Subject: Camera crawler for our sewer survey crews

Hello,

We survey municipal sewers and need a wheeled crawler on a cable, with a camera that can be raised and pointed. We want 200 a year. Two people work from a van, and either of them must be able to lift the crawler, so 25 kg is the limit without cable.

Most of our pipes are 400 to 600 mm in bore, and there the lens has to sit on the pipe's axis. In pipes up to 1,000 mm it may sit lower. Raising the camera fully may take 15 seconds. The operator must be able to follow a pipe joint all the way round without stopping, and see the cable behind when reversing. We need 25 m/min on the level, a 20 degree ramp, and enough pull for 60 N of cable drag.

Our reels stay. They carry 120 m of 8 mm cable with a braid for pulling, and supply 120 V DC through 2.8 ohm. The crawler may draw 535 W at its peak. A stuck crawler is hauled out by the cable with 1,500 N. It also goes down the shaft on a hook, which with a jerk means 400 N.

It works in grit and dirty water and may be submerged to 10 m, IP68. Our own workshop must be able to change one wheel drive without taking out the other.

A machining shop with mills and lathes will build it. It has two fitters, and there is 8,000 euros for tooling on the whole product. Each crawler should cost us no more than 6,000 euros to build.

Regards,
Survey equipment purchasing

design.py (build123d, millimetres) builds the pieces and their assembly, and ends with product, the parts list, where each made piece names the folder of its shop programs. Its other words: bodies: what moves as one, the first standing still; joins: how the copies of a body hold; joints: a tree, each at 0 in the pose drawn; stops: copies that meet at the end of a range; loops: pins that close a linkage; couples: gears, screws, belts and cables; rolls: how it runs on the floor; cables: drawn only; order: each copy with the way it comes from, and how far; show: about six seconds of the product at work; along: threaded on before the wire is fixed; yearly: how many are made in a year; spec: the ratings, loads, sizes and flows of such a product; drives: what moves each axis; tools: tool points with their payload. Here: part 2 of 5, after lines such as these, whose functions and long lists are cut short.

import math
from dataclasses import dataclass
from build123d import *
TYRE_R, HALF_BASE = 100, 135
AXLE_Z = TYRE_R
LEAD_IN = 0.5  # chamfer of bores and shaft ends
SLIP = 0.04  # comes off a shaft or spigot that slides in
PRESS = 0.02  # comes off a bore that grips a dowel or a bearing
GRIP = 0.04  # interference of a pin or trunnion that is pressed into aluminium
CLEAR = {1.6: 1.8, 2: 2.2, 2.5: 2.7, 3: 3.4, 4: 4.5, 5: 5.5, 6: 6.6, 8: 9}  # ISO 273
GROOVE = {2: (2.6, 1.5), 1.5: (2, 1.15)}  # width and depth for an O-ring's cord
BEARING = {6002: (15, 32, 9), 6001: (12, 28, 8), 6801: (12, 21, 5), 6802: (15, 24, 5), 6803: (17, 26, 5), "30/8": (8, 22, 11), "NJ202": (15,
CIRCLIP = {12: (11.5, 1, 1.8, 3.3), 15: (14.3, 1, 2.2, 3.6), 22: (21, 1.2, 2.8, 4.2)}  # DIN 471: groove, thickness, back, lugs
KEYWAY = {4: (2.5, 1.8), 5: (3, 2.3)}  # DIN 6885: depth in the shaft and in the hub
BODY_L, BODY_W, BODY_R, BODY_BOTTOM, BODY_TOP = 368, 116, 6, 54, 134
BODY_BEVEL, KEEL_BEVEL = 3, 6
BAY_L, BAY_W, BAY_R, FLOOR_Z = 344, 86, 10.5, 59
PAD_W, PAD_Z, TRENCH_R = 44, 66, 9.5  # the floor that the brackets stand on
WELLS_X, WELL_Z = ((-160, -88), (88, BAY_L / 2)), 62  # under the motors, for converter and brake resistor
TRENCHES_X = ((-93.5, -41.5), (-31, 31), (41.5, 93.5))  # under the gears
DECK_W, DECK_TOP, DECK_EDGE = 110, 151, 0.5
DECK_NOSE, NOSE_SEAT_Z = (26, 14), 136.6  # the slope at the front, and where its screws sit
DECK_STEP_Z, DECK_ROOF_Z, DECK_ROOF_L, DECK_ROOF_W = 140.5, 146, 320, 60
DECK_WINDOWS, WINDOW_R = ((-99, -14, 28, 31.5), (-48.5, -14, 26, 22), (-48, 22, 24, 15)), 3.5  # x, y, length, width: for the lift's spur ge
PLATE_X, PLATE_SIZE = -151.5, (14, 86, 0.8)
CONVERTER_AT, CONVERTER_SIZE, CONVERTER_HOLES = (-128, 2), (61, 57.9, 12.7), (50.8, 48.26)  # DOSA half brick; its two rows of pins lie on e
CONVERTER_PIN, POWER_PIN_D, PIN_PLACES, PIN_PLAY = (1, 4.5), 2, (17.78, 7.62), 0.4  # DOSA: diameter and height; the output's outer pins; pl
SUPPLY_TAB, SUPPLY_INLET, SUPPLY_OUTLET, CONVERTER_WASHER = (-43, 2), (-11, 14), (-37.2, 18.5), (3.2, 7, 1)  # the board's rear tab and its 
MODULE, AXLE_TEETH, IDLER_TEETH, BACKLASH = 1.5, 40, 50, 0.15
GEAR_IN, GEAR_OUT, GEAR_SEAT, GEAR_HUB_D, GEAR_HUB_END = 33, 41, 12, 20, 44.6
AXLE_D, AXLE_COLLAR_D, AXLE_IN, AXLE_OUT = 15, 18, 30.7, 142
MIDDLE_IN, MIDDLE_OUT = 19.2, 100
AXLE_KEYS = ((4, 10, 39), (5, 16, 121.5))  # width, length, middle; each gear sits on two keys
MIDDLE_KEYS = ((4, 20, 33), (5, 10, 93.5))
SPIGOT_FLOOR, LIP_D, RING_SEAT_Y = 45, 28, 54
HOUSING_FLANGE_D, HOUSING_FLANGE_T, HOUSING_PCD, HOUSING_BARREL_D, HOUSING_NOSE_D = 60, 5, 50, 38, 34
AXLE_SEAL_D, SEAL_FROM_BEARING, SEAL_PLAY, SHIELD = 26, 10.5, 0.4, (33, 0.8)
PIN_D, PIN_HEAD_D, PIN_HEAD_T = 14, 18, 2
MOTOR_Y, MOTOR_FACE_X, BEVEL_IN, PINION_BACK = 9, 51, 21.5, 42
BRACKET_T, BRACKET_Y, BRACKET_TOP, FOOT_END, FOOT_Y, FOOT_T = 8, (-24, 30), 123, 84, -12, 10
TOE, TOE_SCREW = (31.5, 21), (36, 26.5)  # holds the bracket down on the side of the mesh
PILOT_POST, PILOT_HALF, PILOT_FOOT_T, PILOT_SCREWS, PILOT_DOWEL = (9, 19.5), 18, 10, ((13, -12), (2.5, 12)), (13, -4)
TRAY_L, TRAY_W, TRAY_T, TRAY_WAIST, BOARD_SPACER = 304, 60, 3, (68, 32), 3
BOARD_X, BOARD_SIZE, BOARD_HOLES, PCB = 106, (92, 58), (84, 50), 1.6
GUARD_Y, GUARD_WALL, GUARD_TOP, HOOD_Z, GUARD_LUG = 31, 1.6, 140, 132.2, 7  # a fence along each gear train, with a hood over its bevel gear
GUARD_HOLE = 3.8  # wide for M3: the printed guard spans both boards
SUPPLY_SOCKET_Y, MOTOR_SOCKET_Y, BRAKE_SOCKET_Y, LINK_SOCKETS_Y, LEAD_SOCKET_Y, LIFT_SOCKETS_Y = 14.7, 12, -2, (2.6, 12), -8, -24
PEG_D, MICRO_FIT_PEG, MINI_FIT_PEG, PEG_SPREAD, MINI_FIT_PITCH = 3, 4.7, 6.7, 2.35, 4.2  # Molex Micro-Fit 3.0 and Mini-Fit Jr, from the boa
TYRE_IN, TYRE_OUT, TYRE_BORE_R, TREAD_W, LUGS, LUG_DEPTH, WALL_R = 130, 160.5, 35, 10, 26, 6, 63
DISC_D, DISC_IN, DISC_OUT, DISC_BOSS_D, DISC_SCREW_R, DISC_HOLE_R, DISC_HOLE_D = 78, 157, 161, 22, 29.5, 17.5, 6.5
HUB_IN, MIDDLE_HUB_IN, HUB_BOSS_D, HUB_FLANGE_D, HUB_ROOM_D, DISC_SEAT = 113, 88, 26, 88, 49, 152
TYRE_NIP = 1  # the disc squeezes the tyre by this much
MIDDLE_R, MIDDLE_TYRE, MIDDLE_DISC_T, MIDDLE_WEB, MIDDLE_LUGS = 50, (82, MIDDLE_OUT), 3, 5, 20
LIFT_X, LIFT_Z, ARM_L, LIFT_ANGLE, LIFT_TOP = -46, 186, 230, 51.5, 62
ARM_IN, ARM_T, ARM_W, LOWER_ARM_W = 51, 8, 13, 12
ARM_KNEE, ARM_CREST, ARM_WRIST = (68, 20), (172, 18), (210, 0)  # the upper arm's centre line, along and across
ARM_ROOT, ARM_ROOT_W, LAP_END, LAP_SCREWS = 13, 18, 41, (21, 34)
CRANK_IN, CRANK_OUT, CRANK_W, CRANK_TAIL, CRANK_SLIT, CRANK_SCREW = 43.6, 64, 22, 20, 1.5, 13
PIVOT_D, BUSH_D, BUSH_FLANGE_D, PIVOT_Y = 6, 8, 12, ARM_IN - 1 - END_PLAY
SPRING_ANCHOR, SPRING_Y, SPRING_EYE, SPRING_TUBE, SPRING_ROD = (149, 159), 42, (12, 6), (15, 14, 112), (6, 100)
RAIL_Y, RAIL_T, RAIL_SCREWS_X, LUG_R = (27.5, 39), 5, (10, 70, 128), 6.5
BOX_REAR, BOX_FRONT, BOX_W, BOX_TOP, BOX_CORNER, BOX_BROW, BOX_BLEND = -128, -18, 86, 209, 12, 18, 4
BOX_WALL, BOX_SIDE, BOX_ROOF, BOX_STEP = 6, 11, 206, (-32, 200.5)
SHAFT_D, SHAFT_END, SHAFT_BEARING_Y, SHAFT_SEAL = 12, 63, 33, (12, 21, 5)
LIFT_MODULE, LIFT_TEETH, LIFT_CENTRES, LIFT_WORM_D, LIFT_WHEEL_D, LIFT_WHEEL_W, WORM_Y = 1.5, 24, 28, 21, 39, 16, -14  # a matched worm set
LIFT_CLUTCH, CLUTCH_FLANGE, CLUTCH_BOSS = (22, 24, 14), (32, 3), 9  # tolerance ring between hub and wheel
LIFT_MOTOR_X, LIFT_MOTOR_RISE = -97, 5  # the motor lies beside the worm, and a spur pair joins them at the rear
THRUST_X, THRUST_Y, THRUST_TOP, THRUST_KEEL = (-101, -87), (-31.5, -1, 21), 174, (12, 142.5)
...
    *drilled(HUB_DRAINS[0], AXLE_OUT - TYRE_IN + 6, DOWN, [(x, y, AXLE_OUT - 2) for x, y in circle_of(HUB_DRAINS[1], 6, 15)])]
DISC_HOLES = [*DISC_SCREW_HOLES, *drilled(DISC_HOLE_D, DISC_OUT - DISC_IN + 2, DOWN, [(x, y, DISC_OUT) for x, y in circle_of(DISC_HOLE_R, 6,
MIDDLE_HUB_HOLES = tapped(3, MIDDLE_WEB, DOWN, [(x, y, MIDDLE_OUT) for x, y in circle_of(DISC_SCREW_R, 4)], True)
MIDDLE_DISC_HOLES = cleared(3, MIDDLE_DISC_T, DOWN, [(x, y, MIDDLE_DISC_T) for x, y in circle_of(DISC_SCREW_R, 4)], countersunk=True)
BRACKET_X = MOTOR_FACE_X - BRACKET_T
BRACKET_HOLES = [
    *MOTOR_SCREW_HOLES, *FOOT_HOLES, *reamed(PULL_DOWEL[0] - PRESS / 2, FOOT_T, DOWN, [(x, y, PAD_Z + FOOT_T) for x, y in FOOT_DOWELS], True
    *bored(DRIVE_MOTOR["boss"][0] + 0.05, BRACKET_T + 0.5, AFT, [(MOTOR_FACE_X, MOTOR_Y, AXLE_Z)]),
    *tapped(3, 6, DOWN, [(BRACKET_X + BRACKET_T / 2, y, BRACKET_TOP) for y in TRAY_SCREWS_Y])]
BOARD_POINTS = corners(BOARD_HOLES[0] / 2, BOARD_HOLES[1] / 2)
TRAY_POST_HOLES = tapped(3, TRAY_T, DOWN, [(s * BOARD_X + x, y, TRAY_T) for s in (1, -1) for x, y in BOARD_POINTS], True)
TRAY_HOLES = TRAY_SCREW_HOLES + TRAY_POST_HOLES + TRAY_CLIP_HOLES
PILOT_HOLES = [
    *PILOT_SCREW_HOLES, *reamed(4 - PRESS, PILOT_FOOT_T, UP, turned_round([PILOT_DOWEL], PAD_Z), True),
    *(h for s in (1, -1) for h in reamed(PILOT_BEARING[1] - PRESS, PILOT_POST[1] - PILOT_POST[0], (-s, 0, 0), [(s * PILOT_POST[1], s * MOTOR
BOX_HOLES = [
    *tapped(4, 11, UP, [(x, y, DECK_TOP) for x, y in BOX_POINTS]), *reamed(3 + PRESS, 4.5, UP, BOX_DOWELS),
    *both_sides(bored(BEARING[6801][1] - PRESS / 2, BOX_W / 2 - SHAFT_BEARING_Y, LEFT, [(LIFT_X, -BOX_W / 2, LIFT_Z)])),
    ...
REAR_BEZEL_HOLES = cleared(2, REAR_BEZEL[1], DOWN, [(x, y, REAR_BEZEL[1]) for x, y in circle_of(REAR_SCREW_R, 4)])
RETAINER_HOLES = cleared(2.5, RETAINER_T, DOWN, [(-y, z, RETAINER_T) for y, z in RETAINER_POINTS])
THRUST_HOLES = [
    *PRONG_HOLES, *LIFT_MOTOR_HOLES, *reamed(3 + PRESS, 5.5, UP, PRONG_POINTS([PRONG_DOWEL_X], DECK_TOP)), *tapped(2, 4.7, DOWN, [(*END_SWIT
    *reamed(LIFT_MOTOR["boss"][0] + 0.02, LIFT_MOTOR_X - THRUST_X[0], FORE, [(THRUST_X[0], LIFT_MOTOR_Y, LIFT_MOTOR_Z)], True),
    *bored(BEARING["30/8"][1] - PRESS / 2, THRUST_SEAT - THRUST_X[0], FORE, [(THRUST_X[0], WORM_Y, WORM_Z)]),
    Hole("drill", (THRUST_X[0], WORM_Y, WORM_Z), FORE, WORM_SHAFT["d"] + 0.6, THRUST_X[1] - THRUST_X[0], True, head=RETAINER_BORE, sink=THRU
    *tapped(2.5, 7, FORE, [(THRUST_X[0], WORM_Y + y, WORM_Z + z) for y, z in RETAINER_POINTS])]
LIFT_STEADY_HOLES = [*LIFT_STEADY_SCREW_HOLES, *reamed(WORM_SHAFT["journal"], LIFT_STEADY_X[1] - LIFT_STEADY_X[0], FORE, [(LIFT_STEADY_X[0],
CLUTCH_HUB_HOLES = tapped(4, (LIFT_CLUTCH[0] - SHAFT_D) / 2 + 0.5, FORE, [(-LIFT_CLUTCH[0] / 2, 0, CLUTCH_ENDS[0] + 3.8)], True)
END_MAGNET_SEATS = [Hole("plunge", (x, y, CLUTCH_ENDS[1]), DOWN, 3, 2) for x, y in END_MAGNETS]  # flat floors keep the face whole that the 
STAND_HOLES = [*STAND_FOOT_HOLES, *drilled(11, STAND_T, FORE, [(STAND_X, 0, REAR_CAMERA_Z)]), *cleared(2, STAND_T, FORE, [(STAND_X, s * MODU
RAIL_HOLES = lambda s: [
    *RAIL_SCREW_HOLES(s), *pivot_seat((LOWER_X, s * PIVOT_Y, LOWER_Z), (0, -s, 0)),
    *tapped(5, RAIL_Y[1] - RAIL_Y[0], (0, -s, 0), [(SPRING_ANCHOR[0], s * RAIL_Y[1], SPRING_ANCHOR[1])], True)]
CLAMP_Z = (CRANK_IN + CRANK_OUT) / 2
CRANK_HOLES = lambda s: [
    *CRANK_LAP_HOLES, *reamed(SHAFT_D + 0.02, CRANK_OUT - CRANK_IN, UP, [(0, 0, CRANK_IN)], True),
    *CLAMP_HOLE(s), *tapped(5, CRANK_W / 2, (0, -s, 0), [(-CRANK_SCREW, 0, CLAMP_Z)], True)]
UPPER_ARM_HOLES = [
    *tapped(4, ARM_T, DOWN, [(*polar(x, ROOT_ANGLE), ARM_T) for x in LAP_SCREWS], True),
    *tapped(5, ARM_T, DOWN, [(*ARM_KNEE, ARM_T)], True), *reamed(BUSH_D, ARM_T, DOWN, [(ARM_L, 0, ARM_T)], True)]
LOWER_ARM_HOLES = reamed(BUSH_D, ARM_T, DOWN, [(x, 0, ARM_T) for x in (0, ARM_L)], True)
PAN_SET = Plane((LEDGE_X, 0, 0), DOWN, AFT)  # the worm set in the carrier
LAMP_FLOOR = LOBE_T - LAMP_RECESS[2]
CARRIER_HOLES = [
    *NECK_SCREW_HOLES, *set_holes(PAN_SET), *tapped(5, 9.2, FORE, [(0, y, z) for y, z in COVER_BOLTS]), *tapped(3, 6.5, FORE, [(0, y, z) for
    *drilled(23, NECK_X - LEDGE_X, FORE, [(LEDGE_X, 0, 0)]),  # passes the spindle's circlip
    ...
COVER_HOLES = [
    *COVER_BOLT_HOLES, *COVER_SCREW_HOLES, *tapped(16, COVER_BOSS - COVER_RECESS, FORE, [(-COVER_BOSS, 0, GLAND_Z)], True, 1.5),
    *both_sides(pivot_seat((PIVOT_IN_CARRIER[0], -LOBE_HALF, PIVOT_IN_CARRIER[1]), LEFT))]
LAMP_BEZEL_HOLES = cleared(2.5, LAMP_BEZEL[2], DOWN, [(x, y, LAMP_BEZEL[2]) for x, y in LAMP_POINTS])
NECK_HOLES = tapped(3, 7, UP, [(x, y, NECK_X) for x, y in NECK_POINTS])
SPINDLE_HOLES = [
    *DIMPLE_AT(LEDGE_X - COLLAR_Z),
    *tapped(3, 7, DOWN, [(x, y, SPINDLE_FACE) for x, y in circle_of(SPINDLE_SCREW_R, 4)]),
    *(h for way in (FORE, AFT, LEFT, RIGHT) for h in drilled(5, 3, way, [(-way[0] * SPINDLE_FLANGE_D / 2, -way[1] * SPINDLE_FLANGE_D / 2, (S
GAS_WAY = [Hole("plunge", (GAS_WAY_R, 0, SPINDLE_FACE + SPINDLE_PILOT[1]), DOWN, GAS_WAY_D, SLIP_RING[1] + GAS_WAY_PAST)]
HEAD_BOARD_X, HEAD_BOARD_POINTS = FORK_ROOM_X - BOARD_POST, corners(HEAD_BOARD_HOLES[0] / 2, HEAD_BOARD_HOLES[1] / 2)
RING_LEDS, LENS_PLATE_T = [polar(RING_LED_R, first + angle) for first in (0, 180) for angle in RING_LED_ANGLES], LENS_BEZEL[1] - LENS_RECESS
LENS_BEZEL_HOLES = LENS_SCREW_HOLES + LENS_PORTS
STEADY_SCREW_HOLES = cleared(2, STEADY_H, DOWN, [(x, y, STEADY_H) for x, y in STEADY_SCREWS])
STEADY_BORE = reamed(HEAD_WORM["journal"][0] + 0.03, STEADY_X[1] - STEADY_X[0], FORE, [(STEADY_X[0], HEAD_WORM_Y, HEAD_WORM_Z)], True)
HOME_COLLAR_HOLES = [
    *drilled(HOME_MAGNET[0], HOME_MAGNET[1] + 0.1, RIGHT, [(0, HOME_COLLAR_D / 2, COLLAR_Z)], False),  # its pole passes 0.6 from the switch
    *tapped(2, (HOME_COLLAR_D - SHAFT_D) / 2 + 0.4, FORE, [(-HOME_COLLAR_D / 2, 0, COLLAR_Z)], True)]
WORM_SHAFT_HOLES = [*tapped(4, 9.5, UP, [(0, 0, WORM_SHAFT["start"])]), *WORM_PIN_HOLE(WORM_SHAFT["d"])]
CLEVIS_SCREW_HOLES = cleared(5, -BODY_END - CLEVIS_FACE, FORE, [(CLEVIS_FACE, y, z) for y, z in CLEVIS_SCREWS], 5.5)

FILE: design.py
CLEVIS_HOLES = [*CLEVIS_SCREW_HOLES, *reamed(SWIVEL_PIN_D, 2 * CLEVIS_HALF, LEFT, [(SWIVEL_X, -CLEVIS_HALF, SWIVEL_Z)], True)]
RIB_HOLES = tapped(3, 7.5, UP, [(0, s * RIB_SCREW_Y, SWIVEL_RIB[2]) for s in (-1, 1)])  # their screws take the lanyard of the socket's dust cap
SWIVEL_KEY_HOLES = drilled(PLUG_KEY[0] + 0.1, PLUG_KEY[1] - PLUG_KEY_SEAT + 0.5, DOWN, [(PLUG_KEY_R, 0, COLLAR[0])], False)
INSERT_NOTCH = lambda z, way: [Hole("plunge", (INSERT[0] / 2, 0, z), way, INSERT_KEY[0], INSERT_KEY[1] + 0.2)]
SWIVEL_NOTCH, SHELL_NOTCH = INSERT_NOTCH(SEAL_BORE[1], DOWN), INSERT_NOTCH(SEAL_BORE[1] + PLUG_GAP, UP)
SWIVEL_HOLES = [
    *SWIVEL_KEY_HOLES, *RIB_HOLES, *both_sides(tapped(8, 10, LEFT, [(0, -TONGUE_HALF, 0)])), *tapped(10, 12.5, FORE, [(-TONGUE_R, 0, SWIVEL_LEAD)], True, 1)]
PLUG_SHELL_HOLES = reamed(PLUG_KEY[0] - PRESS, PLUG_KEY_SEAT, UP, [(PLUG_KEY_R, 0, COLLAR[0])])
NUT_FLUTE_HOLES = [Hole("plunge", (x, y, SWIVEL_END + 2), UP, *NUT_FLUTES[1::2]) for x, y in circle_of(NUT_FLUTES[2], NUT_FLUTES[0], 0)]
BAIL_HOLES = [*reamed(BAIL_PIN_D, BAIL_T, DOWN, [(0, 0, BAIL_T)], True), *reamed(BAIL_PEG[0] - PRESS, BAIL_T, DOWN, [(*BAIL_PEG_AT, BAIL_T)], True)]
BAIL_STOP_HOLES = [*drilled(6.2, BAIL_SPACER, UP, [(0, 0, 0)]), *reamed(4 + PRESS, STOP_BASE[2], UP, [(s * STOP_DOWEL_X, 0, 0) for s in (-1, 1)], True)]


# ---------------------------------------------------------------- sketches and features that several pieces share
def outline(*points):
    """A face through (u, v) or (u, v, size): a positive size rounds that corner, a negative one chamfers it."""
    spots, runs = [Vector(*p[:2]) for p in points], []
    for k, point in enumerate(points):
        here, size = spots[k], point[2] if len(point) > 2 else 0
        back, on = (spots[k - 1] - here).normalized(), (spots[(k + 1) % len(spots)] - here).normalized()
        half = math.radians(back.get_angle(on)) / 2
        reach = size / math.tan(half) if size > 0 else -size
        crown = [here + (back + on).normalized() * (size / math.sin(half) - size)] if size > 0 else []
        runs.append([here + back * reach, *crown, here + on * reach])
    edges = []
    for run, following in zip(runs, runs[1:] + runs[:1]):
        if len(run) == 3:
            edges.append(Edge.make_three_point_arc(*run))
        edges += [Edge.make_line(a, b) for a, b in ([] if len(run) == 3 else [run]) + [(run[-1], following[0])] if (a - b).length > 1e-6]
    face = Face(Wire(edges))
    return face if face.normal_at().Z > 0 else -face


def oblong(length, width, radius, at=(0, 0)):
    return outline(*[(at[0] + u, at[1] + v, radius) for u, v in corners(length / 2, width / 2)])


def section(*points):
    """The half section (radius, z) of a turned piece."""
    return Plane.XZ * outline(*points)


def groove(ring, at=(0, 0)):
    length, width, radius, cord = ring
    wide = GROOVE[cord][0]
    return oblong(length + wide, width + wide, radius + wide / 2, at) - oblong(length - wide, width - wide, radius - wide / 2, at)


def clip_groove(d, z, way=1):
    """Section points of a circlip's groove, rising in z; the circlip bears on a face at z and lies toward way."""
    slot = CIRCLIP[d][1] + 0.1
    low, root = z + 0.05 * way - slot * (way < 0), CIRCLIP[d][0] / 2
    return [(d / 2, low), (root, low), (root, low + slot), (d / 2, low + slot)]


def ring_groove(d, z, play=SLIP):
    """Section points, rising in z, of the groove for a 2 mm cord round a spigot that goes into a bore of d."""
    wide, deep = GROOVE[2]
    return [((d - play) / 2, z - wide / 2), (d / 2 - deep, z - wide / 2), (d / 2 - deep, z + wide / 2), ((d - play) / 2, z + wide / 2)]


def hole_section(h):
    r, (drill, deep) = h.d / 2, h.pilot
    if h.head and h.kind == "tap":
        mouth = [(h.head / 2 + 0.3, 0), (h.head / 2, 0.3), (h.head / 2, h.sink), (r, h.sink)]
    elif h.head:
        mouth = [(h.head / 2, 0), (h.head / 2, h.sink), (r, h.sink)] if h.sink else [(h.head / 2, 0), (r, h.head / 2 - r)]
    else:
        mouth = [(r + h.lead, 0), (r, h.lead * (math.sqrt(3) if h.ring else 1))] if h.lead else [(r, 0)]
    if h.through or h.kind in ("bore", "plunge"):
        return [(0, 0), *mouth, (r, h.depth + h.through), (0, h.depth + h.through)]
    step = [(r, h.depth), (drill / 2, h.depth)] if drill < h.d else []
    return [(0, 0), *mouth, *step, (drill / 2, deep), (0, deep + drill / 2 * math.tan(math.radians(20)))]


def hole_solid(h):
    return Solid.revolve(section(*hole_section(h)), 360, Axis.Z).moved(Location(Plane(h.at, z_dir=h.way)))


def cut(holes):
    for kind in ("bore", "plunge", "drill", "ream", "tap"):
        if some := [hole_solid(h) for h in holes if h.kind == kind]:
            add(some, mode=Mode.SUBTRACT)


def seats(holes):
    """Where the screws of these clearance holes sit."""
    return [Location(Plane(Vector(h.at) + Vector(h.way) * h.sink, z_dir=-Vector(h.way))) for h in holes]


def key_seat(d, width, z):
    """The floor of a keyway on the +x side of a shaft along z."""
    return Plane((d / 2 - KEYWAY[width][0], 0, z), UP, FORE)


def cut_keyway(d, width, length, z, turn=0):
    extrude(Rot(0, 0, turn) * (key_seat(d, width, z) * oblong(length, width, width / 2)), width, dir=(*polar(1, turn), 0), mode=Mode.SUBTRACT)


def cut_hub_keyway(d, width, count=1):
    """On the +x side, and with a count of 2 a second one opposite."""
    Box(count * (d / 2 + KEYWAY[width][1]), width, 4 * DISC_OUT, align=(Align.MIN if count == 1 else Align.CENTER, Align.CENTER, Align.CENTER), mode=Mode.SUBTRACT)


def half_tooth(module, teeth, r, backlash):
    """Half the angle of a 20 degree involute tooth at radius r."""
    involute = lambda a: math.tan(a) - a
    pitch_r = module * teeth / 2
    base_r = pitch_r * math.cos(math.radians(20))
    return math.degrees((math.pi * module / 2 - backlash) / (2 * pitch_r) + involute(math.radians(20)) - involute(math.acos(min(base_r / r, 1))))


def toothed(module, teeth, backlash, turn=0):
    """An involute wheel with a tooth at turn degrees from +x."""
    pitch_r, edges = module * teeth / 2, []
    radii = (pitch_r - 0.9 * module, pitch_r, pitch_r + module)
    flank = [(r, half_tooth(module, teeth, r, backlash)) for r in radii]
    root = (pitch_r - 1.25 * module, flank[0][1] + math.degrees(0.25 * module / pitch_r))
    for k in range(teeth):
        at = lambda spot, side, k=k: Vector(*polar(spot[0], turn + 360 * k / teeth + side * spot[1]))
        edges += [
            Edge.make_line(at(root, -1), at(flank[0], -1)), Edge.make_three_point_arc(*(at(s, -1) for s in flank)), Edge.make_line(at(flank[2], -1), at(flank[2], 1)),
            Edge.make_three_point_arc(*(at(s, 1) for s in flank[::-1])), Edge.make_line(at(flank[0], 1), at(root, 1)), Edge.make_line(at(root, 1), at(root, -1, k + 1))]
    return Face(Wire(edges))


def worm_gap(module):
    """Width at the root of a worm's groove."""
    return round(module * (math.pi / 2 - 2.5 * math.tan(math.radians(20)) + 0.1), 2)


def cut_worm(module, d, z0, z1):
    """A right-handed groove of one start that passes +x midway between z0 and z1."""
    lead, root, rise = math.pi * module, d / 2 - 1.25 * module, 2.3 * module
    half, flank, middle = worm_gap(module) / 2, rise * math.tan(math.radians(20)), (z0 + z1) / 2
    shape = section((root, -half), (root + rise, -half - flank), (root + rise, half + flank), (root, half))
    turn = Solid.sweep(shape, Wire([Edge.make_helix(lead, lead, root)]), is_frenet=True)
    count = math.ceil((z1 - z0) / 2 / lead + 0.4)
    for k in range(-count, count):
        add(turn.moved(Pos(0, 0, middle + k * lead)), mode=Mode.SUBTRACT)


def wheel_gap(module, teeth, centres, worm_d, backlash, height):
    """The room that a right-handed worm sweeps between two teeth of its wheel, at a height over the wheel's middle plane; the gap lies on +x."""
    pitch_r, tip, root = module * teeth / 2, worm_d / 2 + 1.2 * module, worm_d / 2 - 1.25 * module
    floor = centres - math.sqrt(tip**2 - height**2)

    def flank(r, side):
        angles = []
        for k in range(41):
            x = floor + (min(r, centres - math.sqrt(max(root**2 - height**2, 0))) - floor) * k / 40
            half = (math.pi * module / 2 + backlash) / 2 - (math.hypot(centres - x, height) - worm_d / 2) * math.tan(math.radians(20))
            lead, y = module / 2 * math.atan2(height, centres - x), math.sqrt(max(r * r - x * x, 0))
            angles += [s * (math.atan2(y, x) - y / pitch_r) + (half + side * lead) / pitch_r for s in (-1, 1)]
        return Vector(*polar(r, side * math.degrees(max(angles))), height)

    left, right = ([flank(floor + 2.5 * module * k / 5, side) for k in range(6)] for side in (1, -1))
    return Wire([Edge.make_spline(left), Edge.make_line(left[-1], right[-1]), Edge.make_spline(right[::-1]), Edge.make_line(right[0], left[0])])


def worm_wheel(module, teeth, centres, worm_d, d, width, backlash):
    """A throated rim about z = 0, with a tooth on +x."""
    with BuildPart() as rim:
        Cylinder(d / 2, width)
        Torus(centres, worm_d / 2 - module, mode=Mode.SUBTRACT)
        gap = Solid.make_loft([wheel_gap(module, teeth, centres, worm_d, backlash, 0.26 * width * k) for k in range(-2, 3)])
        with PolarLocations(0, teeth, 180 / teeth):
            add(gap, mode=Mode.SUBTRACT)
    return rim.part


def cut_worm_trough(plane):
    """Room under the motor and the worm of a worm set."""
    back, front = MICRO_X - MICRO_SIZE[2] - 3, STEADY_X[0] + 0.5
    shape = outline((back, -24, 5.5), (front, -24, 1.6), (front, -12.3, 1.6), (MICRO_X + 2, -12.3), (MICRO_X + 2, -9.5, 2), (back, -9.5, 3.2))
    extrude(plane * shape, TROUGH, dir=-plane.z_dir, mode=Mode.SUBTRACT)


# ---------------------------------------------------------------- body
def make_body():
    with BuildPart() as body:
        with BuildSketch(Plane.XY.offset(BODY_BOTTOM)):
            RectangleRounded(BODY_L, BODY_W, BODY_R)
        extrude(amount=BODY_TOP - BODY_BOTTOM)
        with BuildSketch(Plane.YZ):
            add(outline((-BODY_SIDE, BODY_BOTTOM, -KEEL_BEVEL), (BODY_SIDE, BODY_BOTTOM, -KEEL_BEVEL), (BODY_SIDE, BODY_TOP, -BODY_BEVEL), (-BODY_SIDE, BODY_TOP, -BODY_BEVEL)))
        extrude(amount=BODY_L, both=True, mode=Mode.INTERSECT)
        with BuildSketch(Plane.XY.offset(PAD_Z)):
            RectangleRounded(BAY_L, BAY_W, BAY_R)
        extrude(amount=BODY_TOP, mode=Mode.SUBTRACT)
        with BuildSketch(Plane.XY.offset(WELL_Z)):
            for start, end in WELLS_X:
                add(oblong(end - start, BAY_W, BAY_R, ((start + end) / 2, 0)))
        extrude(amount=PAD_Z - WELL_Z, mode=Mode.SUBTRACT)
        with BuildSketch(Plane.XY.offset(FLOOR_Z)):
            for start, end in TRENCHES_X:
                for s in (-1, 1):
                    add(oblong(end - start, BAY_SIDE - PAD_W / 2, TRENCH_R, ((start + end) / 2, s * (BAY_SIDE + PAD_W / 2) / 2)))
        extrude(amount=PAD_Z - FLOOR_Z, mode=Mode.SUBTRACT)
        extrude(Plane.XY.offset(BODY_TOP) * groove(DECK_RING), GROOVE[2][1], dir=DOWN, mode=Mode.SUBTRACT)
        with BuildSketch(Plane.XZ):  # the lip that is left retains each inner bearing
            with Locations(*[(x, z) for x, _, z in AXLE_POINTS]):
                Circle(LIP_D / 2)
        extrude(amount=BODY_W, both=True, mode=Mode.SUBTRACT)
        cut(BODY_HOLES)
    return body.part


def make_deck():
    with BuildPart() as deck:
        with BuildSketch(Plane.XY.offset(BODY_TOP)):
            RectangleRounded(BODY_L, DECK_W, BODY_R)
        extrude(amount=DECK_TOP - BODY_TOP)
        chamfer(deck.edges().group_by(Axis.Z)[-1], DECK_EDGE)
        with BuildSketch(Plane.XZ):
            add(outline((BODY_END - DECK_NOSE[0], DECK_TOP), (BODY_END, DECK_TOP - DECK_NOSE[1]), (BODY_END, DECK_TOP)))
        extrude(amount=DECK_W, both=True, mode=Mode.SUBTRACT)
        for length, width, roof in ((BAY_L, BAY_W, DECK_STEP_Z), (DECK_ROOF_L, DECK_ROOF_W, DECK_ROOF_Z)):
            with BuildSketch(Plane.XY.offset(BODY_TOP)):
                RectangleRounded(length, width, BAY_R)
            extrude(amount=roof - BODY_TOP, mode=Mode.SUBTRACT)
        with BuildSketch(Plane.XY.offset(DECK_ROOF_Z)):
            for window in DECK_WINDOWS:
                add(oblong(*window[2:], WINDOW_R, window[:2]))
        extrude(amount=ROOF_T, mode=Mode.SUBTRACT)
        cut(DECK_HOLES)
    return deck.part


def make_rating_plate():
    with BuildPart() as plate:
        with BuildSketch():
            RectangleRounded(*PLATE_SIZE[:2], 1)
        extrude(amount=PLATE_SIZE[2])
    return plate.part


def make_motor_bracket():
    with BuildPart() as bracket:
        with BuildSketch(Plane.XY.offset(PAD_Z)):
            add(outline((BRACKET_X, BRACKET_Y[0]), (FOOT_END, BRACKET_Y[0]), (FOOT_END, FOOT_Y), (MOTOR_FACE_X, FOOT_Y, 6.5), (MOTOR_FACE_X, BRACKET_Y[1]),
                        (TOE[0], BRACKET_Y[1], 3), (*TOE, 3), (BRACKET_X, TOE[1], 6.5)))
        extrude(amount=FOOT_T)
        with Locations((BRACKET_X, BRACKET_Y[0], PAD_Z)):
            Box(BRACKET_T, BRACKET_Y[1] - BRACKET_Y[0], BRACKET_TOP - PAD_Z, align=Align.MIN)
        cut(BRACKET_HOLES)
    return bracket.part


def make_pilot_block():
    x0, x1 = PILOT_POST
    with BuildPart() as block:  # each post carries the nose of one bevel pinion
        with Locations((0, 0, PAD_Z)):
            Box(2 * x1, 2 * PILOT_HALF, PILOT_FOOT_T, align=ON_BASE)
        with Locations(*turned_round([((x0 + x1) / 2, PILOT_HALF / 2)], PAD_Z)):
            Box(x1 - x0, PILOT_HALF, AXLE_Z + PILOT_HALF / 2 - PAD_Z, align=ON_BASE)
        cut(PILOT_HOLES)
    return block.part


def make_board_tray():
    with BuildPart() as tray:  # leads the bridges' heat through the motor brackets into the body
        with BuildSketch():
            RectangleRounded(TRAY_L, TRAY_W, 4)
            with Locations((0, TRAY_W / 2), (0, -TRAY_W / 2)):  # clear of the bevel gears
                RectangleRounded(TRAY_WAIST[0], TRAY_W - TRAY_WAIST[1], 6.5, mode=Mode.SUBTRACT)
        extrude(amount=TRAY_T)
        cut(TRAY_HOLES)
    return tray.part

def make_gear_guard():
    inside, half, ledge = GUARD_Y - GUARD_WALL, TRAY_WAIST[0] / 2, TRAY_WAIST[1] / 2
    floor, posts = BRACKET_TOP + TRAY_T, [h.at[:2] for h in TRAY_POST_HOLES if h.at[1] > 0]
    with BuildPart() as guard:  # stands on the tray and reaches the deck, so no lead gets to the teeth; its lugs space the boards
        with BuildSketch(Plane.XY.offset(floor)):
            add(oblong(TRAY_L, GUARD_WALL, 0.5, (0, GUARD_Y - GUARD_WALL / 2)))
        extrude(amount=GUARD_TOP - floor)
        for wall, top, mode in ((GUARD_WALL, HOOD_Z + GUARD_WALL, Mode.ADD), (0, HOOD_Z, Mode.SUBTRACT)):
            with BuildSketch(Plane.XY.offset(floor)):
                add(outline((-half - wall, inside), (-half - wall, ledge - wall, 6.5 + wall), (half + wall, ledge - wall, 6.5 + wall), (half + wall, inside)))
            extrude(amount=top - floor, mode=mode)
        with BuildSketch(Plane.XY.offset(floor)):
            for x, y in posts:
                r = GUARD_LUG / 2
                add(outline((x - r, inside), (x - r, y - r, r), (x + r, y - r, r), (x + r, inside)))
            with Locations(*posts):
                Circle(GUARD_HOLE / 2, mode=Mode.SUBTRACT)
        extrude(amount=BOARD_SPACER)
    return guard.part


def board(shape, holes):
    with BuildPart() as pcb:
        with BuildSketch():
            add(shape)
            for x, y, d in holes:
                with Locations((x, y)):
                    Circle(d / 2, mode=Mode.SUBTRACT)
        extrude(amount=PCB)
    return pcb.part


def body_board(pegs):
    return board(oblong(*BOARD_SIZE, 3), [*((x, y, 3.2) for x, y in BOARD_POINTS), *((x, y, PEG_D) for x, y in pegs)])


def make_drive_board():
    x = BOARD_SIZE[0] / 2 - MICRO_FIT_PEG
    motors = [(s * x, s * MOTOR_SOCKET_Y + y) for s in (-1, 1) for y in (-PEG_SPREAD, PEG_SPREAD)]
    return body_board([*motors, (x, BRAKE_SOCKET_Y), (-x, LINK_SOCKETS_Y[0]), (MINI_FIT_PEG - BOARD_SIZE[0] / 2, SUPPLY_SOCKET_Y)])


def make_control_board():
    return body_board([(BOARD_SIZE[0] / 2 - MICRO_FIT_PEG, LINK_SOCKETS_Y[1])])


def make_supply_board():
    (rear, step), x, y = SUPPLY_TAB, CONVERTER_SIZE[0] / 2, CONVERTER_SIZE[1] / 2
    shape = outline((-x, -y, 2), (x, -y, 2), (x, y, 2), (rear, y, 2), (rear, step, 2), (-x, step, 2))
    return board(shape, [*((u, v, 3.2) for u, v in CONVERTER_POINTS), *((u, v, d + PIN_PLAY) for u, v, d in CONVERTER_PINS)])


def make_carrier_board():
    return board(oblong(*CARRIER_BOARD), [(x, 0, 2.2) for x in CARRIER_BOARD_SCREWS])


def make_head_board():
    return board(oblong(*HEAD_BOARD, 3), [(x, y, 2.2) for x, y in HEAD_BOARD_POINTS])


def make_rear_lamp_board():
    y = REAR_CAMERA_Z - REAR_BOARD_Z
    return board(oblong(*REAR_BOARD, 2), [(0, y, 11), (-MODULE_SCREW_Y, y, 2.2), (MODULE_SCREW_Y, y, 2.2)])


def make_lamp_board():
    length, width = LAMP_RECESS[0] - 1, LAMP_RECESS[1] - 1
    notch = oblong(6, 11, 2, (0, -width / 2))  # for the lead
    return board(oblong(length, width, width / 2) - notch, [(s * LAMP_SCREWS_Y, 0, 2.2) for s in (-1, 1)])


def make_ring_lamp_board():
    d = RING_RECESS[0] - 0.8
    notch = oblong(6, 4, 1.5, (d / 2 - 1, 0))  # for the lead
    return board(oblong(d, d, d / 2) - notch, [(0, 0, 13), *((0, s * RING_SCREW_Z, 2.2) for s in (-1, 1)), *((s * MODULE_SCREW_Y, 0, 2.2) for s in (-1, 1))])


# ---------------------------------------------------------------- axles, gears and wheels, each along z from the centre plane
def bearing_housing(c):
    (_, inner_d, inner_w), (_, outer_d, outer_w), (inner_z, outer_z) = BEARING[c.inner], BEARING[6002], c.bearings
    mouth, bore, floor, flange = (inner_d - PRESS) / 2, (outer_d - PRESS) / 2, outer_z + outer_w, BODY_SIDE + HOUSING_FLANGE_T
    spigot, start, seal, barrel, seat_end = (c.spigot - SLIP) / 2, SPIGOT_FLOOR + 0.3, AXLE_SEAL_D / 2, HOUSING_BARREL_D / 2, inner_z + inner_w + LEAD_IN
    step = [(bore, seat_end, -LEAD_IN), (mouth, seat_end)] if mouth > bore else []
    with BuildPart() as housing:
        revolve(section(
            (mouth, start, -LEAD_IN), (spigot, start, -LEAD_IN), *ring_groove(c.spigot, RING_SEAT_Y), (spigot, BODY_SIDE), (HOUSING_FLANGE_D / 2, BODY_SIDE), (HOUSING_FLANGE_D / 2, flange, -LEAD_IN),
            (barrel, flange), (barrel, c.seal_z), (HOUSING_NOSE_D / 2, c.seal_z + 3), (HOUSING_NOSE_D / 2, c.nose, -LEAD_IN),
            (seal, c.nose, -LEAD_IN), (seal, c.seal_z), (11.5, c.seal_z), (11.5, floor), (bore, floor), *step), Axis.Z)
        cut(HOUSING_HOLES)
    return housing.part


def make_axle_housing():
    return bearing_housing(OUTER)


def make_middle_housing():
    return bearing_housing(MIDDLE)


def axle(inner, clip, outer, c, keys, holes):
    r, seat, collar, track = AXLE_D / 2, GEAR_SEAT / 2, (c.bearings[0] + BEARING[c.inner][2], c.bearings[1]), c.bearings[1] + BEARING[6002][2]
    with BuildPart() as shaft:
        revolve(section(
            (0, inner), (seat, inner, -0.3), *clip_groove(GEAR_SEAT, clip, -1), (seat, GEAR_HUB_END), (r, GEAR_HUB_END, -0.3), (r, collar[0]), (AXLE_COLLAR_D / 2, collar[0]),
            (AXLE_COLLAR_D / 2, collar[1]), (r, collar[1]), (r, track), (AXLE_TRACK / 2, track + LEAD_IN), (AXLE_TRACK / 2, outer, -LEAD_IN), (0, outer)), Axis.Z)
        for turn in (0, 180):
            cut_keyway(GEAR_SEAT, *keys[0], turn)
        cut_keyway(AXLE_D, *keys[1])
        cut(holes)
    return shaft.part


def make_axle():
    return axle(AXLE_IN, GEAR_IN, AXLE_OUT, OUTER, AXLE_KEYS, AXLE_HOLES)


def make_middle_axle():
    return axle(MIDDLE_IN, BEVEL_IN, MIDDLE_OUT, MIDDLE, MIDDLE_KEYS, MIDDLE_AXLE_HOLES)


def make_axle_gear():
    bore = GEAR_SEAT / 2 + 0.01
    with BuildPart() as gear:
        with BuildSketch(Plane.XY.offset(GEAR_IN)):
            add(toothed(MODULE, AXLE_TEETH, BACKLASH))
        extrude(amount=GEAR_OUT - GEAR_IN)
        with Locations((0, 0, GEAR_OUT)):
            Cylinder(GEAR_HUB_D / 2, GEAR_HUB_END - GEAR_OUT, align=ON_BASE)
        revolve(section((0, GEAR_IN), (bore + 0.3, GEAR_IN), (bore, GEAR_IN + 0.3), (bore, GEAR_HUB_END - 0.3), (bore + 0.3, GEAR_HUB_END), (0, GEAR_HUB_END)), Axis.Z, mode=Mode.SUBTRACT)
        cut_hub_keyway(GEAR_SEAT, 4, 2)
        cut(AXLE_GEAR_HOLES)
    return gear.part


def make_idler_gear():
    bore = (BEARING[6001][1] - PRESS) / 2
    with BuildPart() as gear:
        with BuildSketch(Plane.XY.offset(GEAR_IN)):
            add(toothed(MODULE, IDLER_TEETH, BACKLASH))
        extrude(amount=GEAR_OUT + 1 - GEAR_IN)
        revolve(section((0, GEAR_IN), (bore + LEAD_IN, GEAR_IN), (bore, GEAR_IN + LEAD_IN), (bore, GEAR_OUT), (bore - 2, GEAR_OUT), (bore - 2, GEAR_OUT + 1), (0, GEAR_OUT + 1)), Axis.Z, mode=Mode.SUBTRACT)
        cut(IDLER_HOLES)
    return gear.part


def make_idler_pin():
    seat, r, top = (BEARING[6001][0] - PRESS) / 2, (PIN_D + GRIP) / 2, BODY_SIDE + PIN_HEAD_T
    with BuildPart() as pin:  # the bearing's standing inner ring slides on by hand
        revolve(section(
            (0, AXLE_IN), (seat, AXLE_IN, -0.3), *((min(u, seat), z) for u, z in clip_groove(BEARING[6001][0], GEAR_IN, -1)), (seat, GEAR_OUT), (r, GEAR_OUT, -0.3), *ring_groove(PIN_D, RING_SEAT_Y, -GRIP), (r, BODY_SIDE),
            (PIN_HEAD_D / 2, BODY_SIDE), (PIN_HEAD_D / 2, top, -LEAD_IN), (0, top)), Axis.Z)
    return pin.part


def make_wheel_hub():
    bore = AXLE_D / 2 + 0.01
    with BuildPart() as hub:
        revolve(section(
            (bore, HUB_IN, -LEAD_IN), (HUB_BOSS_D / 2, HUB_IN, -LEAD_IN), (HUB_BOSS_D / 2, TYRE_IN - 8), (HUB_FLANGE_D / 2, TYRE_IN - 3), (HUB_FLANGE_D / 2, TYRE_IN), (TYRE_BORE_R, TYRE_IN),
            (TYRE_BORE_R, DISC_IN, -LEAD_IN), (HUB_ROOM_D / 2, DISC_IN, -LEAD_IN), (HUB_ROOM_D / 2, AXLE_OUT - 2), (bore, AXLE_OUT - 2)), Axis.Z)
        cut_hub_keyway(AXLE_D, 5)
        cut(HUB_HOLES)
    return hub.part


def make_hub_disc():
    pilot, seat = (HUB_ROOM_D - 0.1) / 2, DISC_SEAT
    with BuildPart() as disc:
        revolve(section(
            (CLEAR[8] / 2, AXLE_OUT), (DISC_BOSS_D / 2 - 2, AXLE_OUT, -LEAD_IN), (DISC_BOSS_D / 2 - 2, seat - 4), (DISC_BOSS_D / 2, seat - 2), (DISC_BOSS_D / 2, DISC_IN - 2), (pilot, DISC_IN - 2, -LEAD_IN), (pilot, DISC_IN),
            (DISC_D / 2, DISC_IN), (DISC_D / 2, DISC_OUT, -LEAD_IN), (7, DISC_OUT, -0.3), (7, seat), (CLEAR[8] / 2, seat)), Axis.Z)
        cut(DISC_HOLES)
    return disc.part


def tyre(profile, root, lugs, widths):
    """The profile turned, with a radial groove down to root between each two lugs; widths: at the groove's inner and outer end."""
    (r0, z0), (r1, z1) = root[0][:2], root[-1][:2]
    with BuildPart() as gap:
        extrude(section(*root, (r0 + 20, z1), (r0 + 20, z0)), widths[1], both=True)
        extrude(Pos(0, 0, z0) * outline((r1, -widths[0] / 2), (r0 + 8, -widths[1] / 2), (r0 + 8, widths[1] / 2), (r1, widths[0] / 2)), z1 - z0, dir=UP, mode=Mode.INTERSECT)
    with BuildPart() as rubber:
        revolve(section(*profile), Axis.Z)
        with PolarLocations(0, lugs):
            add(gap.part, mode=Mode.SUBTRACT)
    return rubber.part


def make_tyre():
    edge, root = TYRE_IN + TREAD_W, TYRE_R - LUG_DEPTH
    dish = [(HUB_FLANGE_D / 2 + 2, TYRE_IN), (HUB_FLANGE_D / 2 + 8, TYRE_IN + 10, 4), (TYRE_R - 20, TYRE_IN + 9, 6), (TYRE_R - 12, TYRE_IN)]
    profile = [(TYRE_BORE_R, TYRE_IN), *dish, (TYRE_R, TYRE_IN), (TYRE_R, edge, 3), (TYRE_R - 13, edge + 12, 40), (WALL_R, TYRE_OUT), (DISC_D / 2 + 0.5, TYRE_OUT), (DISC_D / 2 + 0.5, DISC_IN + TYRE_NIP), (TYRE_BORE_R, DISC_IN + TYRE_NIP)]
    return tyre(profile, [(root, TYRE_IN - 1), (root, edge - 2), (TYRE_R - 17, edge + 8), (WALL_R + 8, TYRE_OUT - 6.5), (WALL_R + 3, TYRE_OUT + 1)], LUGS, (2.5, 9))


def make_middle_hub():
    bore, boss, rim, web = AXLE_D / 2 + 0.01, HUB_BOSS_D / 2, TYRE_BORE_R - 2.5, MIDDLE_OUT - MIDDLE_WEB
    with BuildPart() as hub:
        revolve(section(
            (bore, MIDDLE_HUB_IN, -LEAD_IN), (boss, MIDDLE_HUB_IN), (boss, web), (rim, web), (rim, MIDDLE_HUB_IN), (TYRE_BORE_R, MIDDLE_HUB_IN, -LEAD_IN),
            (TYRE_BORE_R, MIDDLE_OUT), (bore, MIDDLE_OUT)), Axis.Z)
        cut_hub_keyway(AXLE_D, 5)
        cut(MIDDLE_HUB_HOLES)
    return hub.part


def make_middle_disc():
    with BuildPart() as disc:
        with BuildSketch():
            Circle(DISC_D / 2)
            Circle(CLEAR[6] / 2, mode=Mode.SUBTRACT)
        extrude(amount=MIDDLE_DISC_T)
        cut(MIDDLE_DISC_HOLES)
    return disc.part


def make_middle_tyre():
    inner, outer = MIDDLE_TYRE
    profile = [(TYRE_BORE_R, inner), (MIDDLE_R, inner), (MIDDLE_R, inner + 7, 3), (DISC_D / 2 + 1.5, outer), (TYRE_BORE_R, outer)]
    return tyre(profile, [(MIDDLE_R - 3, inner - 1), (MIDDLE_R - 3, inner + 6), (DISC_D / 2 - 0.5, outer + 1)], MIDDLE_LUGS, (3, 5))


# ---------------------------------------------------------------- lift
def make_lift_housing():
    inner = (BOX_L - 2 * BOX_WALL, BOX_W - 2 * BOX_SIDE)
    with BuildPart() as box:
        with BuildSketch(Plane.XY.offset(DECK_TOP)):
            add(oblong(BOX_L, BOX_W, BOX_CORNER, (BOX_X, 0)))
        extrude(amount=BOX_TOP - DECK_TOP)
        fillet(box.edges().group_by(Axis.Z)[-1], BOX_BLEND)
        with BuildSketch(Plane.XZ):
            add(outline((BOX_REAR - 1, DECK_TOP), (BOX_FRONT, DECK_TOP), (BOX_FRONT, BOX_TOP, BOX_BROW), (BOX_REAR - 1, BOX_TOP)))
        extrude(amount=BOX_W, both=True, mode=Mode.INTERSECT)
        for front, roof in ((BOX_FRONT - BOX_WALL, BOX_STEP[1]), (BOX_STEP[0], BOX_ROOF)):
            rear = BOX_REAR + BOX_WALL
            with BuildSketch(Plane.XY.offset(DECK_TOP)):
                add(oblong(front - rear, inner[1], 6.5, ((front + rear) / 2, 0)))
            extrude(amount=roof - DECK_TOP, mode=Mode.SUBTRACT)
        extrude(Plane.XY.offset(DECK_TOP) * groove(BOX_RING, (BOX_X, 0)), GROOVE[2][1], dir=UP, mode=Mode.SUBTRACT)
        extrude(Plane.YZ.offset(BOX_REAR) * groove(REAR_RING, (0, REAR_CAMERA_Z)), GROOVE[1.5][1], dir=FORE, mode=Mode.SUBTRACT)
        cut(BOX_HOLES)
    return box.part


def make_rear_bezel():
    (d, t), (glass, deep) = REAR_BEZEL, REAR_GLASS
    with BuildPart() as bezel:
        revolve(section((glass / 2 + 0.2, 0), (d / 2, 0), (d / 2, t, -LEAD_IN), (6.5, t, -0.3), (6.5, deep), (glass / 2 + 0.2, deep)), Axis.Z)
        cut(REAR_BEZEL_HOLES)
    return bezel.part


def stand_outline(foot):
    low, top, half = REAR_BOARD_Z - REAR_BOARD[1] / 2, REAR_BOARD_Z + REAR_BOARD[1] / 2, REAR_BOARD[0] / 2
    return outline((STAND_LEG[0], foot), (STAND_LEG[1], foot), (STAND_LEG[1], top, 2), (-half, top, 2), (-half, low, 2), (STAND_LEG[0], low, 2))


def make_camera_bracket():
    x, t, top = STAND_X, STAND_T, REAR_BOARD_Z + REAR_BOARD[1] / 2
    with BuildPart() as stand:
        with BuildSketch(Plane.XZ):
            add(outline((x, top), (x, DECK_TOP, 2 * t), (x + STAND_FOOT, DECK_TOP), (x + STAND_FOOT, DECK_TOP + t), (x + t, DECK_TOP + t, t), (x + t, top)))
        extrude(amount=STAND_LEG[1], both=True)
        with BuildSketch(Plane.YZ.offset(x)):
            add(stand_outline(DECK_TOP))
        extrude(amount=STAND_FOOT, mode=Mode.INTERSECT)
        cut(STAND_HOLES)
    return stand.part


def make_thrust_block():
    (x0, x1), (right, left, far), (keel, bottom) = THRUST_X, THRUST_Y, THRUST_KEEL
    with BuildPart() as block:
        with BuildSketch(Plane.XY.offset(DECK_TOP)):  # bearing boss and motor flange
            add(outline((x0, right), (x1, right), (x1, left), (LIFT_MOTOR_X, left), (LIFT_MOTOR_X, far), (x0, far)))
        extrude(amount=THRUST_TOP - DECK_TOP)
        for y0, y1 in ((right, WORM_Y - PRONG_GAP / 2), (WORM_Y + PRONG_GAP / 2, left)):  # a prong on each side of the worm
            with Locations((x1, y0, DECK_TOP)):
                Box(PRONG_END - x1, y1 - y0, PRONG_TOP - DECK_TOP, align=Align.MIN)
        with Locations((x0, WORM_Y - keel, bottom)):  # hangs through the deck
            Box(x1 - x0, 2 * keel, DECK_TOP - bottom, align=Align.MIN)
        cut(THRUST_HOLES)
    return block.part


def make_bearing_retainer():
    r, spread = RETAINER_LUG
    with BuildPart() as retainer:
        with BuildSketch():
            add(outline(*((*polar(r, lug + s * spread), 2.5) for lug in (0, 120, 240) for s in (-1, 1))))
            Circle(RETAINER_BORE / 2, mode=Mode.SUBTRACT)
        extrude(amount=RETAINER_T)
        cut(RETAINER_HOLES)
    return retainer.part


def make_lift_steady():
    x0, x1 = LIFT_STEADY_X
    with BuildPart() as steady:
        extrude(Pos(0, 0, DECK_TOP) * oblong(x1 - x0, 2 * LIFT_STEADY_HALF, 1.5, ((x0 + x1) / 2, WORM_Y)), LIFT_STEADY_T, dir=UP)
        cut(LIFT_STEADY_HOLES)
    return steady.part


SHAFT_KEYS, CLUTCH_KEY = ((4, 16, -CLAMP_Z + 0.8), (4, 16, CLAMP_Z - 0.8)), (4, 25, sum(CLUTCH_ENDS) / 2 - WORM_Y)


def make_lift_shaft():
    r, track, seat = SHAFT_D / 2, SHAFT_TRACK / 2, SHAFT_BEARING_Y + BEARING[6801][2]
    half = [(r, seat), (track, seat + LEAD_IN), (track, SHAFT_END, -LEAD_IN), (0, SHAFT_END)]
    with BuildPart() as shaft:
        revolve(section(*((p[0], -p[1], *p[2:]) for p in half[::-1]), *half), Axis.Z)
        for key in (*SHAFT_KEYS, CLUTCH_KEY):
            cut_keyway(SHAFT_D, *key)
    return shaft.part


def make_clutch_hub():
    (start, end), half, bore, r, flange = CLUTCH_ENDS, LIFT_WHEEL_W / 2, SHAFT_D / 2 + 0.01, LIFT_CLUTCH[0] / 2, CLUTCH_FLANGE[0] / 2
    with BuildPart() as hub:  # its magnets stay with the shaft when the wheel slips
        revolve(section((bore, start, -0.3), (r, start, -LEAD_IN), *clip_groove(2 * r, -half, -1), (r, half), (flange, half), (flange, end, -0.3), (bore, end, -0.3)), Axis.Z)
        cut_hub_keyway(SHAFT_D, 4)
        cut(CLUTCH_HUB_HOLES + END_MAGNET_SEATS)
    return hub.part


def make_worm_shaft():
    w, seat = WORM_SHAFT, BEARING["30/8"][0] / 2
    r, journal, (flat, flat_end) = (w["d"] - PRESS) / 2, (w["journal"] - 2 * SLIP) / 2, w["flat"]
    with BuildPart() as shaft:  # the double-row bearing takes its thrust both ways; the journal floats in the steady
        revolve(section(
            (0, w["start"]), (seat, w["start"], -0.3), (seat, THRUST_SEAT), (r, THRUST_SEAT), (r, w["shoulder"], -LEAD_IN),
            (journal, w["shoulder"]), (journal, w["end"], -LEAD_IN), (0, w["end"])), Axis.Z)
        with Locations((0, flat, flat_end)):
            Box(2 * seat, seat, flat_end - w["start"], align=(Align.CENTER, Align.MIN, Align.MAX), mode=Mode.SUBTRACT)
        cut(WORM_SHAFT_HOLES)
    return shaft.part


def side_bracket(side):
    (y0, y1), (x1, z1), r = RAIL_Y, SPRING_ANCHOR, LUG_R
    with BuildPart() as bracket:
        with BuildSketch(Plane.XZ.offset(-side * y0)):
            add(outline(
                (LOWER_X - r, DECK_TOP), (x1 + r, DECK_TOP), (x1 + r, z1 + r, r), (x1 - r, z1 + r, r), (x1 - r, DECK_TOP + RAIL_T),
                (LOWER_X + r, DECK_TOP + RAIL_T), (LOWER_X + r, LOWER_Z + r, r), (LOWER_X - r, LOWER_Z + r, r)))
        extrude(amount=-side * (PIVOT_Y - y0))
        with BuildSketch(Plane.XY.offset(DECK_TOP)):
            add(outline((LOWER_X + r, side * y1), (x1 + 2 * r, side * y1), (x1 + 2 * r, side * ARM_OUT), (LOWER_X + r, side * ARM_OUT)))
        extrude(amount=3 * r, mode=Mode.SUBTRACT)
        cut(RAIL_HOLES(side))
    return bracket.part


def make_right_bracket():
    return side_bracket(-1)


def make_left_bracket():
    return side_bracket(1)


def crank(side):
    half, root = CRANK_W / 2, ARM_ROOT - 0.2
    with BuildPart() as lever:
        with BuildSketch(Plane.XY.offset(CRANK_IN)):
            add(outline((-CRANK_TAIL, -half, 2), (root, -half), (LAP_END, -ARM_W / 2 - 1), (LAP_END, ARM_W / 2 + 1), (root, half), (-CRANK_TAIL, half, 2)))
        extrude(amount=CRANK_OUT - CRANK_IN)
        with Locations((root, 0, ARM_OUT)):  # the lap for the arm
            Box(LAP_END, 2 * CRANK_W, ARM_OUT, align=(Align.MIN, Align.CENTER, Align.MAX), mode=Mode.SUBTRACT)
        Box(2 * CRANK_TAIL, CRANK_SLIT, 4 * CRANK_OUT, align=(Align.MAX, Align.CENTER, Align.CENTER), mode=Mode.SUBTRACT)
        cut_hub_keyway(SHAFT_D, 4)
        cut(CRANK_HOLES(side))
    return lever.part


def make_right_crank():
    return crank(1)


def make_left_crank():
    return crank(-1)


def upper_arm_outline():
    line = [Vector(*polar(ARM_ROOT, ROOT_ANGLE)), Vector(*ARM_KNEE), Vector(*ARM_CREST), Vector(*ARM_WRIST), Vector(ARM_L + ARM_W / 2, 0)]
    normals = [(b - a).normalized().rotate(Axis.Z, 90) for a, b in zip(line, line[1:])]
    across = [normals[0] * ARM_ROOT_W / ARM_W, *((a + b) / (1 + a.dot(b)) for a, b in zip(normals, normals[1:])), normals[-1]]
    edge = lambda s: [((p + n * s * ARM_W / 2).X, (p + n * s * ARM_W / 2).Y, r) for p, n, r in zip(line, across, (1, 30, 25, 25, ARM_W / 2))]
    return outline(*edge(-1), *edge(1)[::-1])


def make_upper_arm():
    with BuildPart() as arm:
        extrude(upper_arm_outline(), ARM_T, dir=UP)
        cut(UPPER_ARM_HOLES)
    return arm.part


def make_lower_arm():
    with BuildPart() as arm:
        with BuildSketch():
            add(oblong(ARM_L + LOWER_ARM_W, LOWER_ARM_W, LOWER_ARM_W / 2, (ARM_L / 2, 0)))
        extrude(amount=ARM_T)
        cut(LOWER_ARM_HOLES)
    return arm.part


# ---------------------------------------------------------------- carrier and pan axis
def carrier_outline():
    half = [(STEM_CHIN[0], STEM_BOTTOM, 4), (STEM_HALF, STEM_CHIN[1], 4), (STEM_HALF, LOBE_BOTTOM), (LOBE_HALF, LOBE_BOTTOM), (LOBE_HALF, LOBE_TOP, LOBE_R)]
    return outline(*half, *[(-p[0], *p[1:]) for p in half[::-1]])


def flute_floors(angles, *sides):
    return [(sum(RIB_X) / 2, s * round(LOBE_HALF - LOBE_R + y, 1), round(LOBE_TOP - LOBE_R + z, 1)) for s in sides for y, z in (polar(LOBE_R - 2.2, a) for a in angles)]


FLUTES = {RIGHT: flute_floors(RIB_SIDE_ANGLES, -1), LEFT: flute_floors(RIB_SIDE_ANGLES, 1), UP: flute_floors(RIB_TOP_ANGLES, -1, 1)}

def make_carrier():
    with BuildPart() as carrier:
        with BuildSketch(Plane.YZ):
            add(carrier_outline())
        extrude(amount=LOBE_T)
        with Locations((STEM_T, 0, LOBE_BOTTOM)):
            Box(LOBE_T, 3 * LOBE_HALF, LOBE_TOP, align=(Align.MIN, Align.CENTER, Align.MAX), mode=Mode.SUBTRACT)
        fillet(carrier.edges().group_by(Axis.X)[-1].filter_by_position(Axis.Z, LOBE_BOTTOM + 1, LOBE_TOP + 1), LOBE_BLEND)
        with BuildSketch(Plane.XZ):  # bosses of the lower arms
            with Locations(LOWER_IN_CARRIER):
                Circle(LUG_R)
        extrude(amount=LOBE_HALF, both=True)
        for bottom, deep in ((ROOM_Z[0], LEDGE_X), (ATTIC_Z, ATTIC_X)):
            with BuildSketch(Plane.YZ):
                add(oblong(2 * ROOM_HALF, ROOM_Z[1] - bottom, ROOM_R, (0, (bottom + ROOM_Z[1]) / 2)))
            extrude(amount=deep, mode=Mode.SUBTRACT)
        cut_worm_trough(PAN_SET)
        with BuildSketch(Plane.YZ.offset(LAMP_FLOOR)):
            add(oblong(*LAMP_RECESS[:2], LAMP_RECESS[1] / 2, (0, LAMP_Z)))
        extrude(amount=LAMP_RECESS[2], mode=Mode.SUBTRACT)
        extrude(Plane.YZ * groove(COVER_RING, (0, ROOM_MIDDLE)), GROOVE[1.5][1], dir=FORE, mode=Mode.SUBTRACT)
        extrude(Plane.YZ.offset(LOBE_T) * groove(LAMP_RING, (0, LAMP_Z)), GROOVE[1.5][1], dir=AFT, mode=Mode.SUBTRACT)
        for way, floors in FLUTES.items():  # cooling flutes on the shoulders
            for floor in floors:
                extrude(Plane(floor, FORE, way) * oblong(RIB_X[1] - RIB_X[0], RIB_W, RIB_W / 2), LOBE_R, dir=way, mode=Mode.SUBTRACT)
        cut(CARRIER_HOLES)
    return carrier.part


def make_carrier_cover():
    z, nose = PIVOT_IN_CARRIER[1], COVER_NOSE + PIVOT_IN_CARRIER[0]
    with BuildPart() as cover:
        with BuildSketch(Plane.YZ):
            add(carrier_outline())
        extrude(amount=-COVER_NOSE)
        with BuildSketch(Plane.XZ):
            add(outline(
                (0, STEM_BOTTOM), (0, LOBE_TOP), (-3, LOBE_TOP), (-COVER_NOSE, z + 4, 6), (-COVER_NOSE, z - nose, 5), (-COVER_BOSS, z - nose), (-COVER_BOSS, GLAND_Z - 13),
                (-COVER_T, GLAND_Z - 13), (-COVER_T, STEM_BOTTOM)))
        extrude(amount=2 * LOBE_HALF, both=True, mode=Mode.INTERSECT)
        with BuildSketch(Plane.YZ):
            add(oblong(2 * ROOM_HALF, ROOM_Z[1] - ROOM_Z[0], ROOM_R, (0, ROOM_MIDDLE)))
        extrude(amount=-COVER_RECESS, mode=Mode.SUBTRACT)
        cut(COVER_HOLES)
    return cover.part


def make_lamp_bezel():
    (length, width, thickness), (long, wide, deep) = LAMP_BEZEL, LAMP_GLASS
    with BuildPart() as bezel:  # holds its pane with a lap of 4
        extrude(oblong(length, width, width / 2), thickness, dir=UP)
        chamfer(bezel.edges().group_by(Axis.Z)[-1], LEAD_IN)
        extrude(oblong(long + 0.4, wide + 0.4, wide / 2 + 0.2), deep, dir=UP, mode=Mode.SUBTRACT)
        extrude(oblong(long - 8, wide - 8, wide / 2 - 4), thickness, dir=UP, mode=Mode.SUBTRACT)
        cut(LAMP_BEZEL_HOLES)
    return bezel.part


def make_lens_bezel():
    side, thickness, corner = LENS_BEZEL
    with BuildPart() as bezel:  # metal stands between the lens window and each lamp port; the water presses them onto their shoulders
        extrude(oblong(side, side, corner - 2), thickness, dir=UP)
        chamfer(bezel.edges().group_by(Axis.Z)[-1], LEAD_IN)
        with Locations((0, 0, LENS_PLATE_T)):
            Cylinder(LENS_RECESS[0] / 2, LENS_RECESS[1], align=ON_BASE, mode=Mode.SUBTRACT)
        cut(LENS_BEZEL_HOLES)
    return bezel.part


def make_neck():
    rear, front = ((BEARING[number][1] - PRESS / 2) / 2 for number in (6802, 6803))
    r, seal, bore, rear_end = (NECK_D - SLIP) / 2, PAN_SEAL[1] / 2, NECK_BORE / 2, NECK_X + BEARING[6802][2]
    with BuildPart() as neck:
        revolve(section(
            (rear, NECK_X, -0.3), (r, NECK_X, -LEAD_IN), *ring_groove(NECK_D, NECK_X + 3.4), (r, NECK_END, -1), (seal, NECK_END, -LEAD_IN), (seal, PAN_SEAL_X), (front, PAN_SEAL_X, -LEAD_IN),
            (front, NECK_FRONT_BEARING), (bore, NECK_FRONT_BEARING), (bore, rear_end), (rear, rear_end)), Axis.Z)
        cut(NECK_HOLES)
    return neck.part


REAR_JOURNAL, FRONT_JOURNAL = (LEDGE_X, NECK_X + BEARING[6802][2] + 1), (NECK_FRONT_BEARING - LEAD_IN, NECK_FRONT_BEARING + BEARING[6803][2])


def make_spindle():
    end, seat, rear, shank, front, land = LEDGE_X - SEAT_END, SHAFT_D / 2, BEARING[6802][0] / 2, SPINDLE_SHANK_D / 2, BEARING[6803][0] / 2, PAN_SEAL[0] / 2
    flange, pilot, top = SPINDLE_FLANGE_D / 2, (SPINDLE_PILOT[0] - SLIP) / 2, SPINDLE_FACE + SPINDLE_PILOT[1]
    with BuildPart() as spindle:  # each step is larger than the last: seal and front bearing pass freely up to their own seats
        revolve(section(
            (WIRE_BORE / 2, end, -0.3), (seat, end, -LEAD_IN), (seat, LEDGE_X), (rear, LEDGE_X, -0.3), *clip_groove(2 * rear, NECK_X, -1), (rear, REAR_JOURNAL[1]), (shank, REAR_JOURNAL[1]),
            (shank, FRONT_JOURNAL[0] - 2), (front, FRONT_JOURNAL[0]), (front, FRONT_JOURNAL[1]), (SPINDLE_SHOULDER_D / 2, FRONT_JOURNAL[1]), (land, PAN_SEAL_X),
            (land, SPINDLE_FLANGE_X), (flange, SPINDLE_FLANGE_X, -1), (flange, SPINDLE_FACE), (pilot, SPINDLE_FACE), (pilot, top, -LEAD_IN),
            (SLIP_RING[0] / 2, top, -0.3), (SLIP_RING[0] / 2, top - SLIP_RING[1]), (WIRE_BORE / 2, top - SLIP_RING[1])), Axis.Z)
        cut(SPINDLE_HOLES + GAS_WAY)
    return spindle.part


def make_home_collar():
    z0, r, bore = HEAD_WHEEL[1], HOME_COLLAR_D / 2, (SHAFT_D + SLIP) / 2
    with BuildPart() as collar:  # keeps the wheel on, and its magnet stays with the shaft when the wheel slips
        revolve(section((bore, z0, -0.3), (r, z0), (r, SEAT_END, -0.3), (bore, SEAT_END)), Axis.Z)
        cut(HOME_COLLAR_HOLES)
    return collar.part


def make_worm_steady():
    (x0, x1), (y0, y1) = STEADY_X, STEADY_Y
    with BuildPart() as steady:
        extrude(outline((x0, y0), (x1, y0, 4), (x1, y1), (x0, y1)), STEADY_H, dir=UP)
        cut(STEADY_SCREW_HOLES + STEADY_BORE)
    return steady.part
